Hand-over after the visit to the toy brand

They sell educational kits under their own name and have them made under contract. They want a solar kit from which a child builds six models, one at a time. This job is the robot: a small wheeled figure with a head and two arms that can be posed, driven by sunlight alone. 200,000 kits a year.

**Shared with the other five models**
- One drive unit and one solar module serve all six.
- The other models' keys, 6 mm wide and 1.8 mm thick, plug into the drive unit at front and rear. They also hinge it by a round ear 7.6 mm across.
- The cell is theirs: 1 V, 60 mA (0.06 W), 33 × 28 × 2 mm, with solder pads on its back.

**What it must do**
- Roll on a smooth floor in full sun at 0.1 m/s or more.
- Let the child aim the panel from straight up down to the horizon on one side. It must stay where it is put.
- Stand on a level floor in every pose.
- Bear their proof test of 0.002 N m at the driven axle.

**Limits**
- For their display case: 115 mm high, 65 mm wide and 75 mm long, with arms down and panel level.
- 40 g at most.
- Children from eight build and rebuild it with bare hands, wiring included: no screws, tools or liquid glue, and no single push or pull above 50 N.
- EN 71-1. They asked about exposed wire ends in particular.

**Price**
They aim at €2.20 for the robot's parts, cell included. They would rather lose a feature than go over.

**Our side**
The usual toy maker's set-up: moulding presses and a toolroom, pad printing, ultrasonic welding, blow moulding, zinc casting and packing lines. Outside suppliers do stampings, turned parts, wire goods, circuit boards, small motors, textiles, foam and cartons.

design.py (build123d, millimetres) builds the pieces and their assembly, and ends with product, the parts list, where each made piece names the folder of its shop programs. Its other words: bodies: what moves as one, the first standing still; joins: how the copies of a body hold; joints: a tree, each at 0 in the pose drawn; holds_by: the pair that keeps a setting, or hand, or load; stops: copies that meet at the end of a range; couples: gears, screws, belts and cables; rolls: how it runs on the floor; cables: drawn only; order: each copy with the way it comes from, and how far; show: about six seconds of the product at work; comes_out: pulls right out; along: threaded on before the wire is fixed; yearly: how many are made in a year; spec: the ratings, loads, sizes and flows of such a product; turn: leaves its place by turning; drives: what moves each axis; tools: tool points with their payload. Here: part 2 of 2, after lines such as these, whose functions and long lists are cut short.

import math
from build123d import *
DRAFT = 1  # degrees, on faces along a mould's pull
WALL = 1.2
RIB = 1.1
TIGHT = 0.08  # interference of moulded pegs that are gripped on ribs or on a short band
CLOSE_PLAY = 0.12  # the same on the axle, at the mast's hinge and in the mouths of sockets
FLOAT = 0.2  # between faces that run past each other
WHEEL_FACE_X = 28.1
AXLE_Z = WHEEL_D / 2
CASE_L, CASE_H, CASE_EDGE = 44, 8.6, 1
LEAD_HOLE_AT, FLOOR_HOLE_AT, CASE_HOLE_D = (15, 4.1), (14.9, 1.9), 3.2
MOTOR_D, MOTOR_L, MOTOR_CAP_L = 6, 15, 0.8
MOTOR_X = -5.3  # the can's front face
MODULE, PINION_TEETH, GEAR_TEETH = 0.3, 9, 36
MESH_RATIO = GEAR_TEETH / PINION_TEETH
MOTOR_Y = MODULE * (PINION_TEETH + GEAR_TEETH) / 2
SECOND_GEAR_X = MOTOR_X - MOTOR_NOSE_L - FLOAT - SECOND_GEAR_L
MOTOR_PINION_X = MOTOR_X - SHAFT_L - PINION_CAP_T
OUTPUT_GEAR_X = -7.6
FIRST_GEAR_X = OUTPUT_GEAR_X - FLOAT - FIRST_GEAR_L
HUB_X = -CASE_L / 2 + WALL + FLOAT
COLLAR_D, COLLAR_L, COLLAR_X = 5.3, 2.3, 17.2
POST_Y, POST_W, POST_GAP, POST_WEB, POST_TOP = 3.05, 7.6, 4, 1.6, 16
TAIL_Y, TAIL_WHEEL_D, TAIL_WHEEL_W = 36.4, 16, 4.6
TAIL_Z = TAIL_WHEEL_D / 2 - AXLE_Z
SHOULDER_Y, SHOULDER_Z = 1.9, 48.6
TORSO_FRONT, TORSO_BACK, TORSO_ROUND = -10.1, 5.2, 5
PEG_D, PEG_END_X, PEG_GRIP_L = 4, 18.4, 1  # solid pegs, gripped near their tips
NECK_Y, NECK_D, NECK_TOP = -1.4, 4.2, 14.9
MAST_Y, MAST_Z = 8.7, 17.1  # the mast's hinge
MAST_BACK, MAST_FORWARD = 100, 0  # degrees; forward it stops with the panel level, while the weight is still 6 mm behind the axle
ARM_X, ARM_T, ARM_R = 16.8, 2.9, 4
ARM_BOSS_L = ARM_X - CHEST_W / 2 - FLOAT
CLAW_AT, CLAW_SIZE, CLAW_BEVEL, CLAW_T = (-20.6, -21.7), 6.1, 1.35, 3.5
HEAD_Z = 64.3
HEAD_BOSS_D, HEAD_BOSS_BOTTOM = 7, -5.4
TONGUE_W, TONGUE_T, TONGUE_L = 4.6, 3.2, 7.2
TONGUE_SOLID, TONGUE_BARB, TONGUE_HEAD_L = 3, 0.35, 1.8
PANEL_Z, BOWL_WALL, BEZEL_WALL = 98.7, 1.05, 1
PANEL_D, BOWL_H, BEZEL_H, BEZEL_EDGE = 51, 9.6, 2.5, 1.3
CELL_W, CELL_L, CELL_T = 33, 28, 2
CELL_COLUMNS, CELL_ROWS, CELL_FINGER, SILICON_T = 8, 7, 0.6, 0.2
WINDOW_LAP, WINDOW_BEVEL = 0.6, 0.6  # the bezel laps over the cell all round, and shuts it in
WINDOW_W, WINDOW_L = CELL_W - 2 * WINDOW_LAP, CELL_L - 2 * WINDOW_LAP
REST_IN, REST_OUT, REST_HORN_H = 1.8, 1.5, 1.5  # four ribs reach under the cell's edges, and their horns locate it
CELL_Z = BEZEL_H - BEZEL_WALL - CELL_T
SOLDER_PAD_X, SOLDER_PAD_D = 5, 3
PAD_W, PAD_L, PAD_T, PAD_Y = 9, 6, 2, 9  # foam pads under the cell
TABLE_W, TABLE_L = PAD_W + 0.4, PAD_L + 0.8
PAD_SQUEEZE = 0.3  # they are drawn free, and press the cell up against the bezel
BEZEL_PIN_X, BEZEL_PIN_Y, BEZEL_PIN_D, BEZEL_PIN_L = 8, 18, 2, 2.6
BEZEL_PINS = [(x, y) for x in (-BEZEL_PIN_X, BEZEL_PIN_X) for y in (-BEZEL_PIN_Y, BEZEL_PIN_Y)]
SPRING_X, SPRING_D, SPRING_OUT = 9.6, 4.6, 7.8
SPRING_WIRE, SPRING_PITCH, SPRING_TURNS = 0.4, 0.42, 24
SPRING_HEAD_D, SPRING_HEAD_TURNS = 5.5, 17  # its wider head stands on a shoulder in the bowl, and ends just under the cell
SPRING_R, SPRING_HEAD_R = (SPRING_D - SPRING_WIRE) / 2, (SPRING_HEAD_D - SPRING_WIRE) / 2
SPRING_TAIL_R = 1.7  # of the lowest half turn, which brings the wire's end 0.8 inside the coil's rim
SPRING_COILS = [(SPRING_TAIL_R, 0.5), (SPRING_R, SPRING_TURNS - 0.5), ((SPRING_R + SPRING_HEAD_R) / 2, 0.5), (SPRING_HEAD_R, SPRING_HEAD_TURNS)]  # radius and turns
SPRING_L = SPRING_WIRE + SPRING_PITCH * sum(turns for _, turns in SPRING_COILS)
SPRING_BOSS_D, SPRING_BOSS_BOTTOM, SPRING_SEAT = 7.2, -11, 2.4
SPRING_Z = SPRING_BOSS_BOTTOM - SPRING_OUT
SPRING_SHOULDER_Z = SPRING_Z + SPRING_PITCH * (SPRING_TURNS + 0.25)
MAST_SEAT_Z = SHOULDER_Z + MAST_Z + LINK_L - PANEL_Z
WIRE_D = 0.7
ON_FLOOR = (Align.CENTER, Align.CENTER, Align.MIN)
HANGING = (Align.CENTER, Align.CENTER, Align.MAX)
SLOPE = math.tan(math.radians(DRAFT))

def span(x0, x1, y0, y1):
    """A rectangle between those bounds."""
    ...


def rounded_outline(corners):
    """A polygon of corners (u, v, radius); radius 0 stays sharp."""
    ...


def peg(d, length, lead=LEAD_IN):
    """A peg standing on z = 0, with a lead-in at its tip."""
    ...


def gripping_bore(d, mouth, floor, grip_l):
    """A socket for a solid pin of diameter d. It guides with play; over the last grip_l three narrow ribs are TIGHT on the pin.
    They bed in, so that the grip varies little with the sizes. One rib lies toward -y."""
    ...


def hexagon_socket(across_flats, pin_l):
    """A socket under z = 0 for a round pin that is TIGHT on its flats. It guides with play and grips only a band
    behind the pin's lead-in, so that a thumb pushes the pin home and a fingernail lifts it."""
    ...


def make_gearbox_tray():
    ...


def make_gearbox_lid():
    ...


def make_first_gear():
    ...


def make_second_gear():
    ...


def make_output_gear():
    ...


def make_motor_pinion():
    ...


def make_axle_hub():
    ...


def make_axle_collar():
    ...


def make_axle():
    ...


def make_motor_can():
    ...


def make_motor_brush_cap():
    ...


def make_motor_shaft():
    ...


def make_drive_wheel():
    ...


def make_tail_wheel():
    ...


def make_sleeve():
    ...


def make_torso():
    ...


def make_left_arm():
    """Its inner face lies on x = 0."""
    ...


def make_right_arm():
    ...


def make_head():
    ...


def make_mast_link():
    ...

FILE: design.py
def bowl_body(inset=0.0):
    """Half a flattened sphere, hanging from z = 0."""
    with BuildPart() as body:
        with BuildSketch(Plane.XZ):
            Ellipse(PANEL_D / 2 - inset, BOWL_H - inset)
            add(span(0, PANEL_D, -PANEL_D, 0), mode=Mode.INTERSECT)
        revolve(axis=Axis.Z)
    return body.part


def make_panel_bowl():
    table_z, seat_top = CELL_Z - PAD_T + PAD_SQUEEZE, SPRING_SHOULDER_Z + SPRING_SEAT
    with BuildPart() as inside:
        with BuildSketch(Plane.XY.offset(table_z)):  # a flat table under each foam pad
            with Locations((0, -PAD_Y), (0, PAD_Y)):
                RectangleRounded(TABLE_W, TABLE_L, 0.8)
        extrude(amount=-BOWL_H, taper=-DRAFT)
        with BuildSketch(Plane.XY.offset(CELL_Z + REST_HORN_H)):  # a rib at each edge of the cell
            Rectangle(CELL_W + 2 * REST_OUT, RIB)
            Rectangle(RIB, CELL_L + 2 * REST_OUT)
            Rectangle(CELL_W - 2 * REST_IN, CELL_L - 2 * REST_IN, mode=Mode.SUBTRACT)
        extrude(amount=-BOWL_H, taper=-DRAFT * 0.6)
        with BuildSketch(Plane.XY.offset(CELL_Z - FLOAT)):  # it leaves each a ledge and a sloping horn
            Rectangle(CELL_W + FLOAT, CELL_L + FLOAT)
        extrude(amount=CELL_T, taper=-15, mode=Mode.SUBTRACT)
        with Locations(*BEZEL_PINS):
            Cone(BEZEL_PIN_D / 2 + RIB + BOWL_H * SLOPE, BEZEL_PIN_D / 2 + RIB, BOWL_H, align=HANGING)
        add(bowl_body(BOWL_WALL / 2) + Cylinder(PANEL_D / 2, BEZEL_H, align=ON_FLOOR, mode=Mode.PRIVATE), mode=Mode.INTERSECT)
    with BuildPart() as bowl:
        add(bowl_body())
        add(bowl_body(BOWL_WALL), mode=Mode.SUBTRACT)
        add(inside.part)
        with BuildSketch(Plane.XY.offset(table_z - BOWL_WALL)):  # the tables are cored from below
            with Locations((0, -PAD_Y), (0, PAD_Y)):
                RectangleRounded(TABLE_W - 2 * BOWL_WALL, TABLE_L - 2 * BOWL_WALL, 0.4)
        extrude(amount=-BOWL_H, taper=-DRAFT, mode=Mode.SUBTRACT)
        with Locations(*BEZEL_PINS):  # hexagon sockets for the bezel's pins
            add(hexagon_socket(BEZEL_PIN_D, BEZEL_PIN_L), mode=Mode.SUBTRACT)
        with Locations((-SPRING_X, 0, SPRING_BOSS_BOTTOM), (SPRING_X, 0, SPRING_BOSS_BOTTOM)):
            Cone(SPRING_BOSS_D / 2, SPRING_BOSS_D / 2 + 0.2, seat_top - SPRING_BOSS_BOTTOM, align=ON_FLOOR)
        fillet(bowl.edges().group_by(Axis.Z)[0], 0.4)
        with Locations(*[Pos(x, 0) * Rot(180, 0, 0) for x in (-SPRING_X, SPRING_X)]):  # a spring's stem passes freely; its head is gripped on a shoulder
            add(gripping_bore(SPRING_HEAD_D, -seat_top, -SPRING_SHOULDER_Z, SPRING_SEAT / 2), mode=Mode.SUBTRACT)
            stem_r = (SPRING_D + CLOSE_PLAY) / 2
            Cone(stem_r - SPRING_BOSS_BOTTOM * SLOPE * 0.6, stem_r, -SPRING_BOSS_BOTTOM, align=ON_FLOOR, mode=Mode.SUBTRACT)
        with BuildSketch(Plane.XY.offset(MAST_SEAT_Z)):  # socket for the mast link's tongue
            RectangleRounded(TONGUE_W + 2 * WALL + 0.4, TONGUE_T + 2 * WALL + 0.4, 0.8)
        extrude(amount=TONGUE_L, taper=DRAFT * 0.6)
        with BuildSketch(Plane.XY.offset(MAST_SEAT_Z)):
            Rectangle(TONGUE_W, TONGUE_T)
        extrude(amount=TONGUE_SOLID, mode=Mode.SUBTRACT)
        with BuildSketch(Plane.XY.offset(MAST_SEAT_Z + TONGUE_SOLID)):
            Rectangle(TONGUE_W, TONGUE_T)
        extrude(amount=TONGUE_L - TONGUE_SOLID, taper=-DRAFT * 0.6, mode=Mode.SUBTRACT)
    return bowl.part


def make_panel_bezel():
    r, under = PANEL_D / 2, BEZEL_H - BEZEL_WALL
    with BuildPart() as bezel:
        section = rounded_outline([(0, under, 0), (r - BEZEL_WALL - 0.1, under, 0.4), (r - BEZEL_WALL, 0, 0), (r, 0, 0.2),
                                   (r - 0.1, BEZEL_H, BEZEL_EDGE), (0, BEZEL_H, 0)])
        revolve(Plane.XZ * section, Axis.Z)
        with Locations(*BEZEL_PINS):
            Cylinder(BEZEL_PIN_D / 2 + 0.3, under, align=ON_FLOOR)
        with Locations(*[Pos(x, y) * Rot(180, 0, 0) for x, y in BEZEL_PINS]):
            add(peg(BEZEL_PIN_D + TIGHT, BEZEL_PIN_L))
        Box(WINDOW_W, WINDOW_L, BOWL_H, mode=Mode.SUBTRACT)
        chamfer(bezel.edges().group_by(Axis.Z)[-1].filter_by(GeomType.LINE), WINDOW_BEVEL)
    return bezel.part


def silicon_fields():
    """The cell's face between its collector fingers."""
    pitch_x, pitch_y = WINDOW_W / CELL_COLUMNS, WINDOW_L / CELL_ROWS
    with BuildSketch(Plane.XY.offset(CELL_T)) as fields:
        with GridLocations(pitch_x, pitch_y, CELL_COLUMNS, CELL_ROWS):
            Rectangle(pitch_x - CELL_FINGER, pitch_y - CELL_FINGER)
    return fields.sketch


def make_cell_board():
    with BuildPart() as board:
        Box(CELL_W, CELL_L, CELL_T, align=ON_FLOOR)
        fillet(board.edges().filter_by(Axis.Z), 0.5)
        extrude(silicon_fields(), -SILICON_T, mode=Mode.SUBTRACT)
        with Locations((-SOLDER_PAD_X, 0, 0), (SOLDER_PAD_X, 0, 0)):
            Cylinder(SOLDER_PAD_D / 2, SILICON_T, align=ON_FLOOR, mode=Mode.SUBTRACT)
    return board.part


def make_cell_silicon():
    with BuildPart() as silicon:
        extrude(silicon_fields(), -SILICON_T)
    return silicon.part


def make_cell_solder_pad():
    with BuildPart() as pad:
        Cylinder(SOLDER_PAD_D / 2, 2 * SILICON_T)
    return pad.part


def make_foam_pad():
    with BuildPart() as pad:
        with BuildSketch():
            RectangleRounded(PAD_W, PAD_L, 0.5)
        extrude(amount=PAD_T)
    return pad.part


def make_spring_terminal():
    """A close-wound coil that pinches a lead between two turns. Half a turn leads from its stem out to its head,
    and its lowest half turn leads the wire's end inward."""
    with BuildPart() as spring:
        with BuildLine() as wire:
            start = Vector(2 * SPRING_TAIL_R - SPRING_R, 0, SPRING_WIRE / 2)
            for radius, turns in SPRING_COILS:
                for _ in range(round(2 * turns)):
                    outward = Vector(math.copysign(1, start.X), 0, 0)
                    half_turn = Helix(SPRING_PITCH, SPRING_PITCH / 2, radius, mode=Mode.PRIVATE)
                    add(Plane(start - outward * radius, x_dir=outward) * half_turn)
                    start += Vector(0, 0, SPRING_PITCH / 2) - outward * 2 * radius
        path = wire.wire()
        with BuildSketch(Plane(path @ 0, z_dir=path % 0)):
            Circle(SPRING_WIRE / 2)
        sweep(path=path, is_frenet=True)
    return spring.part


if __name__ == "__main__":
    gearbox = Pos(0, 0, AXLE_Z)
    torso = Pos(0, SHOULDER_Y, SHOULDER_Z)
    panel = Pos(0, SHOULDER_Y + MAST_Y, PANEL_Z)
    to_left, to_right = Rot(0, 90, 0), Rot(0, -90, 0)
    motor = gearbox * Pos(MOTOR_X, MOTOR_Y, 0) * to_right
    half_tooth = 180 / GEAR_TEETH
    wheel, spring, pad, solder_pad = make_drive_wheel(), make_spring_terminal(), make_foam_pad(), make_cell_solder_pad()
    assembly = Compound(children=[
        gearbox * make_gearbox_tray(),  # Gearbox tray-1
        gearbox * make_gearbox_lid(),  # Gearbox lid-1
        motor * make_motor_can(),  # Motor can-1
        motor * make_motor_brush_cap(),  # Motor brush cap-1
        motor * make_motor_shaft(),  # Motor shaft-1
        gearbox * Pos(MOTOR_PINION_X, MOTOR_Y, 0) * to_left * make_motor_pinion(),  # Motor pinion-1
        gearbox * Pos(FIRST_GEAR_X, 0, 0) * to_left * make_first_gear(),  # First gear-1
        gearbox * Pos(SECOND_GEAR_X, MOTOR_Y, 0) * to_left * Rot(0, 0, half_tooth) * make_second_gear(),  # Second gear-1
        gearbox * Pos(OUTPUT_GEAR_X, 0, 0) * to_left * Rot(0, 0, -half_tooth / MESH_RATIO) * make_output_gear(),  # Output gear-1
        gearbox * to_left * make_axle(),  # Axle-1
        gearbox * Pos(HUB_X, 0, 0) * to_left * make_axle_hub(),  # Axle hub-1
        gearbox * Pos(COLLAR_X, 0, 0) * to_left * make_axle_collar(),  # Axle collar-1
        gearbox * Pos(WHEEL_FACE_X, 0, 0) * to_left * wheel,  # Drive wheel-1
        gearbox * Pos(-WHEEL_FACE_X, 0, 0) * to_right * wheel,  # Drive wheel-2
        gearbox * make_sleeve(),  # Sleeve-1
        gearbox * Pos(TAIL_WHEEL_W / 2, TAIL_Y, TAIL_Z) * to_left * make_tail_wheel(),  # Tail wheel-1
        torso * make_torso(),  # Torso-1
        torso * Pos(ARM_X, 0, 0) * make_left_arm(),  # Left arm-1
        torso * Pos(-ARM_X, 0, 0) * make_right_arm(),  # Right arm-1
        Pos(0, SHOULDER_Y + NECK_Y, HEAD_Z) * make_head(),  # Head-1
        torso * Pos(0, MAST_Y, MAST_Z) * make_mast_link(),  # Mast link-1
        panel * make_panel_bowl(),  # Panel bowl-1
        panel * make_panel_bezel(),  # Panel bezel-1
        panel * Pos(0, 0, CELL_Z) * make_cell_board(),  # Cell board-1
        panel * Pos(0, 0, CELL_Z) * make_cell_silicon(),  # Cell silicon-1
        *[panel * Pos(x, 0, CELL_Z) * solder_pad for x in (SOLDER_PAD_X, -SOLDER_PAD_X)],  # Cell solder pad
        *[panel * Pos(0, y, CELL_Z - PAD_T) * pad for y in (-PAD_Y, PAD_Y)],  # Foam pad
        *[panel * Rot(0, 0, turn) * Pos(-SPRING_X, 0, SPRING_Z) * spring for turn in (180, 0)],  # Spring terminal
    ])

WHITE, BLUE = "#f0f0ee plastic", "#0a62b4 plastic"
MOTOR = "coreless motor 6 x 15, shaft 0.8 x 7, solar winding 1.2 V, 12000 rpm"
CELL = "small solar panel 1 V 60 mA 0.06 W, 33 x 28 x 2, epoxy"


PANEL_Y, HINGE_Z = SHOULDER_Y + MAST_Y, SHOULDER_Z + MAST_Z
LEFT, RIGHT, UP, FRONT = [1, 0, 0], [-1, 0, 0], [0, 0, 1], [0, -1, 0]
STALL_TORQUE, PROOF_TORQUE = 0.0011, 0.002  # N m at the axle: what the cell gives, and what the train is tried with
ARM_RANGE, NECK_RANGE = [-288, 19], [-17, 17]  # until the claw meets the gearbox, and the head the fork
MAST_RANGE = [-MAST_BACK, MAST_FORWARD]
ARM_PULL, HEAD_PULL = PEG_END_X - ARM_X + ARM_BOSS_L, SHOULDER_Z + NECK_TOP - HEAD_Z - HEAD_BOSS_BOTTOM


def motor_lead(side, finish):
    """From the brush cap out through the lid, between post and catch, up the back with slack for the hinge, into a spring's coils."""
    beside = side * 0.6
    hole_x, hole_y = LEAD_HOLE_AT[0] - beside, LEAD_HOLE_AT[1]
    fairlead = (SHOULDER_Y + TORSO_BACK + FLOAT - RIB / 2, AXLE_Z + POST_TOP - 2.4 - beside)
    return {"d": WIRE_D, "finish": finish, "through": [
        ["frame", [MOTOR_X + MOTOR_L, MOTOR_Y - 2 * beside, AXLE_Z], LEFT],
        ["frame", [hole_x, hole_y, AXLE_Z + CASE_H - 2], UP],
        ["frame", [hole_x, hole_y, AXLE_Z + CASE_H], UP],
        ["frame", [POST_W / 2 + 1, *fairlead], RIGHT],
        ["frame", [-POST_W / 2, *fairlead], RIGHT],
        ["frame", [-10 + beside, PANEL_Y + 2, SHOULDER_Z - 14], [-0.2, 0.5, 0.8]],
        ["frame", [-11 + beside, PANEL_Y + 12, SHOULDER_Z + 4], UP],
        ["mast", [-5.5 + beside, PANEL_Y + 6, HINGE_Z + 6], [0.3, -0.3, 0.9]],
        ["mast", [side * (SPRING_X - 1.5), PANEL_Y + 1.7, PANEL_Z + SPRING_Z + 3], [side * 0.7, -0.7, 0]]]}


def cell_lead(side, finish):
    """From a solder pad on the cell's back to the top coil of a spring, with a loop that lets the cell be lifted out."""
    return {"d": WIRE_D, "finish": finish, "through": [
        ["mast", [side * SOLDER_PAD_X, PANEL_Y, PANEL_Z + CELL_Z - SILICON_T], [0, 0.8, -0.6]],
        ["mast", [side * 7.5, PANEL_Y + 5.5, PANEL_Z - 2.5], [side * 0.5, 0.85, 0]],
        ["mast", [side * 12, PANEL_Y + 9, PANEL_Z - 2.5], [side, 0, 0]],
        ["mast", [side * 14.5, PANEL_Y + 5.5, PANEL_Z - 2], [-side * 0.3, -0.95, 0]],
        ["mast", [side * (SPRING_X + SPRING_HEAD_R), PANEL_Y, PANEL_Z + SPRING_Z + SPRING_L - SPRING_WIRE / 2], FRONT]]}


def made(name, material, finish, **words):
    return {name: {"folder": name.lower().replace(" ", "_"), "material": material, "finish": finish, **words}}


product = {
    "name": "Solar robot of the 6-in-1 solar kit",
    "yearly": 200000,
    "pieces": {
        **made("Gearbox tray", "ABS", WHITE),
        **made("Gearbox lid", "ABS", WHITE),
        **made("Motor pinion", "acetal (POM)", WHITE),
        **made("First gear", "PA6", WHITE),
        **made("Second gear", "acetal (POM)", WHITE),
        **made("Output gear", "PA6", WHITE),
        **made("Axle", "stainless steel 304", "steel"),
        **made("Axle hub", "acetal (POM)", WHITE),
        **made("Axle collar", "acetal (POM)", WHITE),
        **made("Drive wheel", "ABS", BLUE),
        **made("Sleeve", "ABS", BLUE),
        **made("Tail wheel", "ABS", BLUE),
        **made("Torso", "ABS", BLUE),
        **made("Left arm", "ABS", WHITE),
        **made("Right arm", "ABS", WHITE),
        **made("Head", "ABS", WHITE),
        **made("Mast link", "ABS", BLUE),
        **made("Panel bowl", "ABS", WHITE),
        **made("Panel bezel", "ABS", WHITE),
        **made("Foam pad", "foam", "white foam"),
        **made("Spring terminal", "spring steel", "#8a857f steel", flexible=True),
        "Motor can": {"bought": MOTOR, "material": "steel, nickel plated", "finish": "nickel", "grams": 1.6},
        "Motor brush cap": {"bought": MOTOR, "material": "PA6", "finish": WHITE, "grams": 0.05},
        "Motor shaft": {"bought": MOTOR, "material": "stainless steel", "finish": "steel", "grams": 0.08},
        "Cell board": {"bought": CELL, "material": "fibreglass and epoxy", "finish": "black plastic", "grams": 2.5},
        "Cell silicon": {"bought": CELL, "material": "silicon", "finish": "#1a2a8c plastic", "grams": 0.3},
        "Cell solder pad": {"bought": CELL, "material": "tinned copper", "finish": "tinned", "grams": 0.02},
    },
    "bodies": {
        "frame": ["Gearbox tray-1", "Gearbox lid-1", "Motor can-1", "Motor brush cap-1", "Sleeve-1", "Torso-1"],
        "axle": ["Axle-1", "Output gear-1", "Axle hub-1", "Axle collar-1", "Drive wheel-1", "Drive wheel-2"],
        "second gear": ["Second gear-1"],
        "first gear": ["First gear-1"],
        "rotor": ["Motor shaft-1", "Motor pinion-1"],
        "tail wheel": ["Tail wheel-1"],
        "left arm": ["Left arm-1"],
        "right arm": ["Right arm-1"],
        "head": ["Head-1"],
        "mast": ["Mast link-1", "Panel bowl-1", "Panel bezel-1", "Cell board-1", "Cell silicon-1", "Cell solder pad-1",
                 "Cell solder pad-2", "Foam pad-1", "Foam pad-2", "Spring terminal-1", "Spring terminal-2"],
    },
    "joins": [
        ["Motor can-1", "Gearbox tray-1", "snap"],
        ["Gearbox lid-1", "Gearbox tray-1", "press"],
        ["Sleeve-1", "Gearbox lid-1", "snap"],
        ["Sleeve-1", "Gearbox tray-1", "snap"],
        ["Torso-1", "Sleeve-1", "snap"],  # its legs are also a push fit in the post
        ["Motor pinion-1", "Motor shaft-1", "press"],
        *[[copy, "Axle-1", "press"] for copy in ("Output gear-1", "Axle hub-1", "Axle collar-1", "Drive wheel-1", "Drive wheel-2")],
        ["Tail wheel-1", "Sleeve-1", "snap"],
        ["Mast link-1", "Torso-1", "snap"],
        ["Cell silicon-1", "Cell board-1", "glue"],  # bought as one, soldered and cast in epoxy
        ["Mast link-1", "Panel bowl-1", "snap"],
        *[[copy, "Panel bowl-1", "press"] for copy in ("Panel bezel-1", "Spring terminal-1", "Spring terminal-2")],
        *[[pad, face, "glue"] for pad in ("Foam pad-1", "Foam pad-2") for face in ("Panel bowl-1", "Cell board-1")],  # self-adhesive
    ],
    "joints": [
        {"name": "axle", "type": "hinge", "on": "frame", "moves": "axle", "at": [0, 0, AXLE_Z], "axis": LEFT},
        {"name": "second gear", "type": "hinge", "on": "frame", "moves": "second gear", "at": [SECOND_GEAR_X, MOTOR_Y, AXLE_Z], "axis": LEFT},
        {"name": "first gear", "type": "hinge", "on": "frame", "moves": "first gear", "at": [FIRST_GEAR_X, 0, AXLE_Z], "axis": LEFT},
        {"name": "rotor", "type": "hinge", "on": "frame", "moves": "rotor", "at": [MOTOR_X, MOTOR_Y, AXLE_Z], "axis": LEFT},
        {"name": "tail wheel", "type": "hinge", "on": "frame", "moves": "tail wheel", "at": [0, TAIL_Y, AXLE_Z + TAIL_Z], "axis": LEFT},
        # Arms and head turn on solid pegs with 24 to 30 mN m, where an arm's weight asks 0.06; some 15 N pull them off when the kit is rebuilt
        {"name": "left shoulder", "type": "turn-slide", "on": "frame", "moves": "left arm", "at": [ARM_X, SHOULDER_Y, SHOULDER_Z], "axis": LEFT,
         "range": {"turn": ARM_RANGE, "slide": [0, ARM_PULL]}, "comes_out": True, "holds_by": ["Left arm-1", "Torso-1"]},
        {"name": "right shoulder", "type": "turn-slide", "on": "frame", "moves": "right arm", "at": [-ARM_X, SHOULDER_Y, SHOULDER_Z], "axis": LEFT,
         "range": {"turn": ARM_RANGE, "slide": [-ARM_PULL, 0]}, "comes_out": True, "holds_by": ["Right arm-1", "Torso-1"]},
        {"name": "neck", "type": "turn-slide", "on": "frame", "moves": "head", "at": [0, SHOULDER_Y + NECK_Y, HEAD_Z - 3], "axis": UP,
         "range": {"turn": NECK_RANGE, "slide": [0, HEAD_PULL]}, "comes_out": True, "holds_by": ["Head-1", "Torso-1"]},
        # Each cheek presses its shoe on with 4.9 N, which holds 8 mN m; the panel's weight asks 2.8 at most
        {"name": "mast", "type": "hinge", "on": "frame", "moves": "mast", "at": [0, PANEL_Y, HINGE_Z], "axis": LEFT,
         "range": MAST_RANGE, "holds_by": ["Mast link-1", "Torso-1"]},
    ],
    "stops": [{"joint": "mast", "at": end, "between": ["Mast link-1", "Torso-1"]} for end in MAST_RANGE],
    "couples": [
        {"follows": "second gear", "drive": "axle", "ratio": -MESH_RATIO, "between": ["Second gear-1", "Output gear-1"]},
        {"follows": "first gear", "drive": "second gear", "ratio": -MESH_RATIO, "between": ["First gear-1", "Second gear-1"]},
        {"follows": "rotor", "drive": "first gear", "ratio": -MESH_RATIO, "between": ["Motor pinion-1", "First gear-1"]},
    ],
    # The cell's 60 mA, less 10 of idle current, give 0.048 mN m. The three meshes, and the second gear's drag on the motor's
    # shaft and bushes, leave 36% of 64:1: 1.1 mN m at stall. Rolling and speeding up to 0.15 m/s (100 rpm) take 0.4.
    "drives": [{"joint": "axle", "by": ["Motor can-1", "Motor shaft-1"], "rated": STALL_TORQUE / 2, "peak": STALL_TORQUE, "speed": 600, "brake": False}],
    "tools": [{"on": copy, "at": [side * (ARM_X + CLAW_T / 2), SHOULDER_Y + CLAW_AT[0] - 2, SHOULDER_Z + CLAW_AT[1]], "payload_kg": 0}
              for copy, side in (("Left arm-1", 1), ("Right arm-1", -1))],  # the claws are rigid and carry nothing
    "rolls": {"along": FRONT, "wheels": [["axle", "Drive wheel-1"], ["axle", "Drive wheel-2"], ["tail wheel", "Tail wheel-1"]], "driven_by": "axle"},
    # One rail, 1 V and 60 mA, from the solar cell. Plus: solder pad, red lead, left spring, red motor lead, motor.
    # Minus: motor, black motor lead, right spring, black lead, solder pad. There is no driver, switch or sensor: shade stops it.
    "cables": [cell_lead(1, "red plastic"), motor_lead(1, "red plastic"), motor_lead(-1, "black plastic"), cell_lead(-1, "black plastic")],

    "order": [
        {"group": "geared axle", "steps": [  # pressed to depth in a jig; no bore passes a knurl but its own
            {"put": ["Axle-1"]},
            {"put": ["Output gear-1"], "from": RIGHT, "travel": 26},
            {"put": ["First gear-1"], "from": RIGHT, "travel": 22},
            {"put": ["Axle hub-1"], "from": RIGHT, "travel": 18},
            {"put": ["Axle collar-1"], "from": LEFT, "travel": 12}]},
        {"group": "geared motor", "steps": [
            {"put": ["Motor can-1", "Motor brush cap-1", "Motor shaft-1"]},
            {"put": ["Second gear-1"], "from": RIGHT, "travel": 10},
            {"put": ["Motor pinion-1"], "from": RIGHT, "travel": 6}]},
        {"put": ["Gearbox tray-1"]},
        {"put": ["@geared axle"], "from": UP, "travel": 15},
        {"put": ["@geared motor"], "from": UP, "travel": 15},  # all four gears are free to turn, and roll into mesh
        {"put": ["Gearbox lid-1"], "from": UP, "travel": 15},
        {"put": ["Sleeve-1"], "path": [[0, -10, 0], [0, -12, -2.5], [0, 0, -28]]},
        {"put": ["Tail wheel-1"], "from": LEFT, "travel": 10},
        {"put": ["Drive wheel-1"], "from": LEFT, "travel": 10},
        {"put": ["Drive wheel-2"], "from": RIGHT, "travel": 10},
        {"put": ["Torso-1"], "from": UP, "travel": 10},
        {"put": ["Left arm-1"], "from": LEFT, "travel": 6},
        {"put": ["Right arm-1"], "from": RIGHT, "travel": 6},
        {"put": ["Mast link-1"], "path": [[0, -5, 0], [0, 0, 10]]},
        {"put": ["Head-1"], "from": UP, "travel": 12},
        {"group": "solar module", "steps": [
            {"put": ["Panel bowl-1"]},
            {"put": ["Spring terminal-1", "Spring terminal-2"], "from": UP, "travel": 24},
            {"put": ["Foam pad-1", "Foam pad-2"], "from": UP, "travel": 8},
            {"put": ["Cell board-1", "Cell silicon-1", "Cell solder pad-1", "Cell solder pad-2"], "from": UP, "travel": 8},
            {"put": ["Panel bezel-1"], "from": UP, "travel": 8}]},
        {"put": ["@solar module"], "from": UP, "travel": 22},
    ],
    "show": [
        {"move": {"mast": -45}, "seconds": 1},
        {"move": {"left shoulder.turn": -150, "right shoulder.turn": -70, "neck.turn": 15}, "seconds": 1},
        {"move": {"axle": 720}, "seconds": 2.5, "steady": True},
        {"move": {"left shoulder.turn": 0, "right shoulder.turn": -150, "neck.turn": -15, "mast": MAST_FORWARD}, "seconds": 1},
        {"move": {"right shoulder.turn": 0, "neck.turn": 0, "mast": 0}, "seconds": 0.8},
    ],
    "spec": {"grams": 30, "volts": 1, "watts": 0.06, "loads": [{"joint": "axle", "newton_metres": PROOF_TORQUE}]},
}
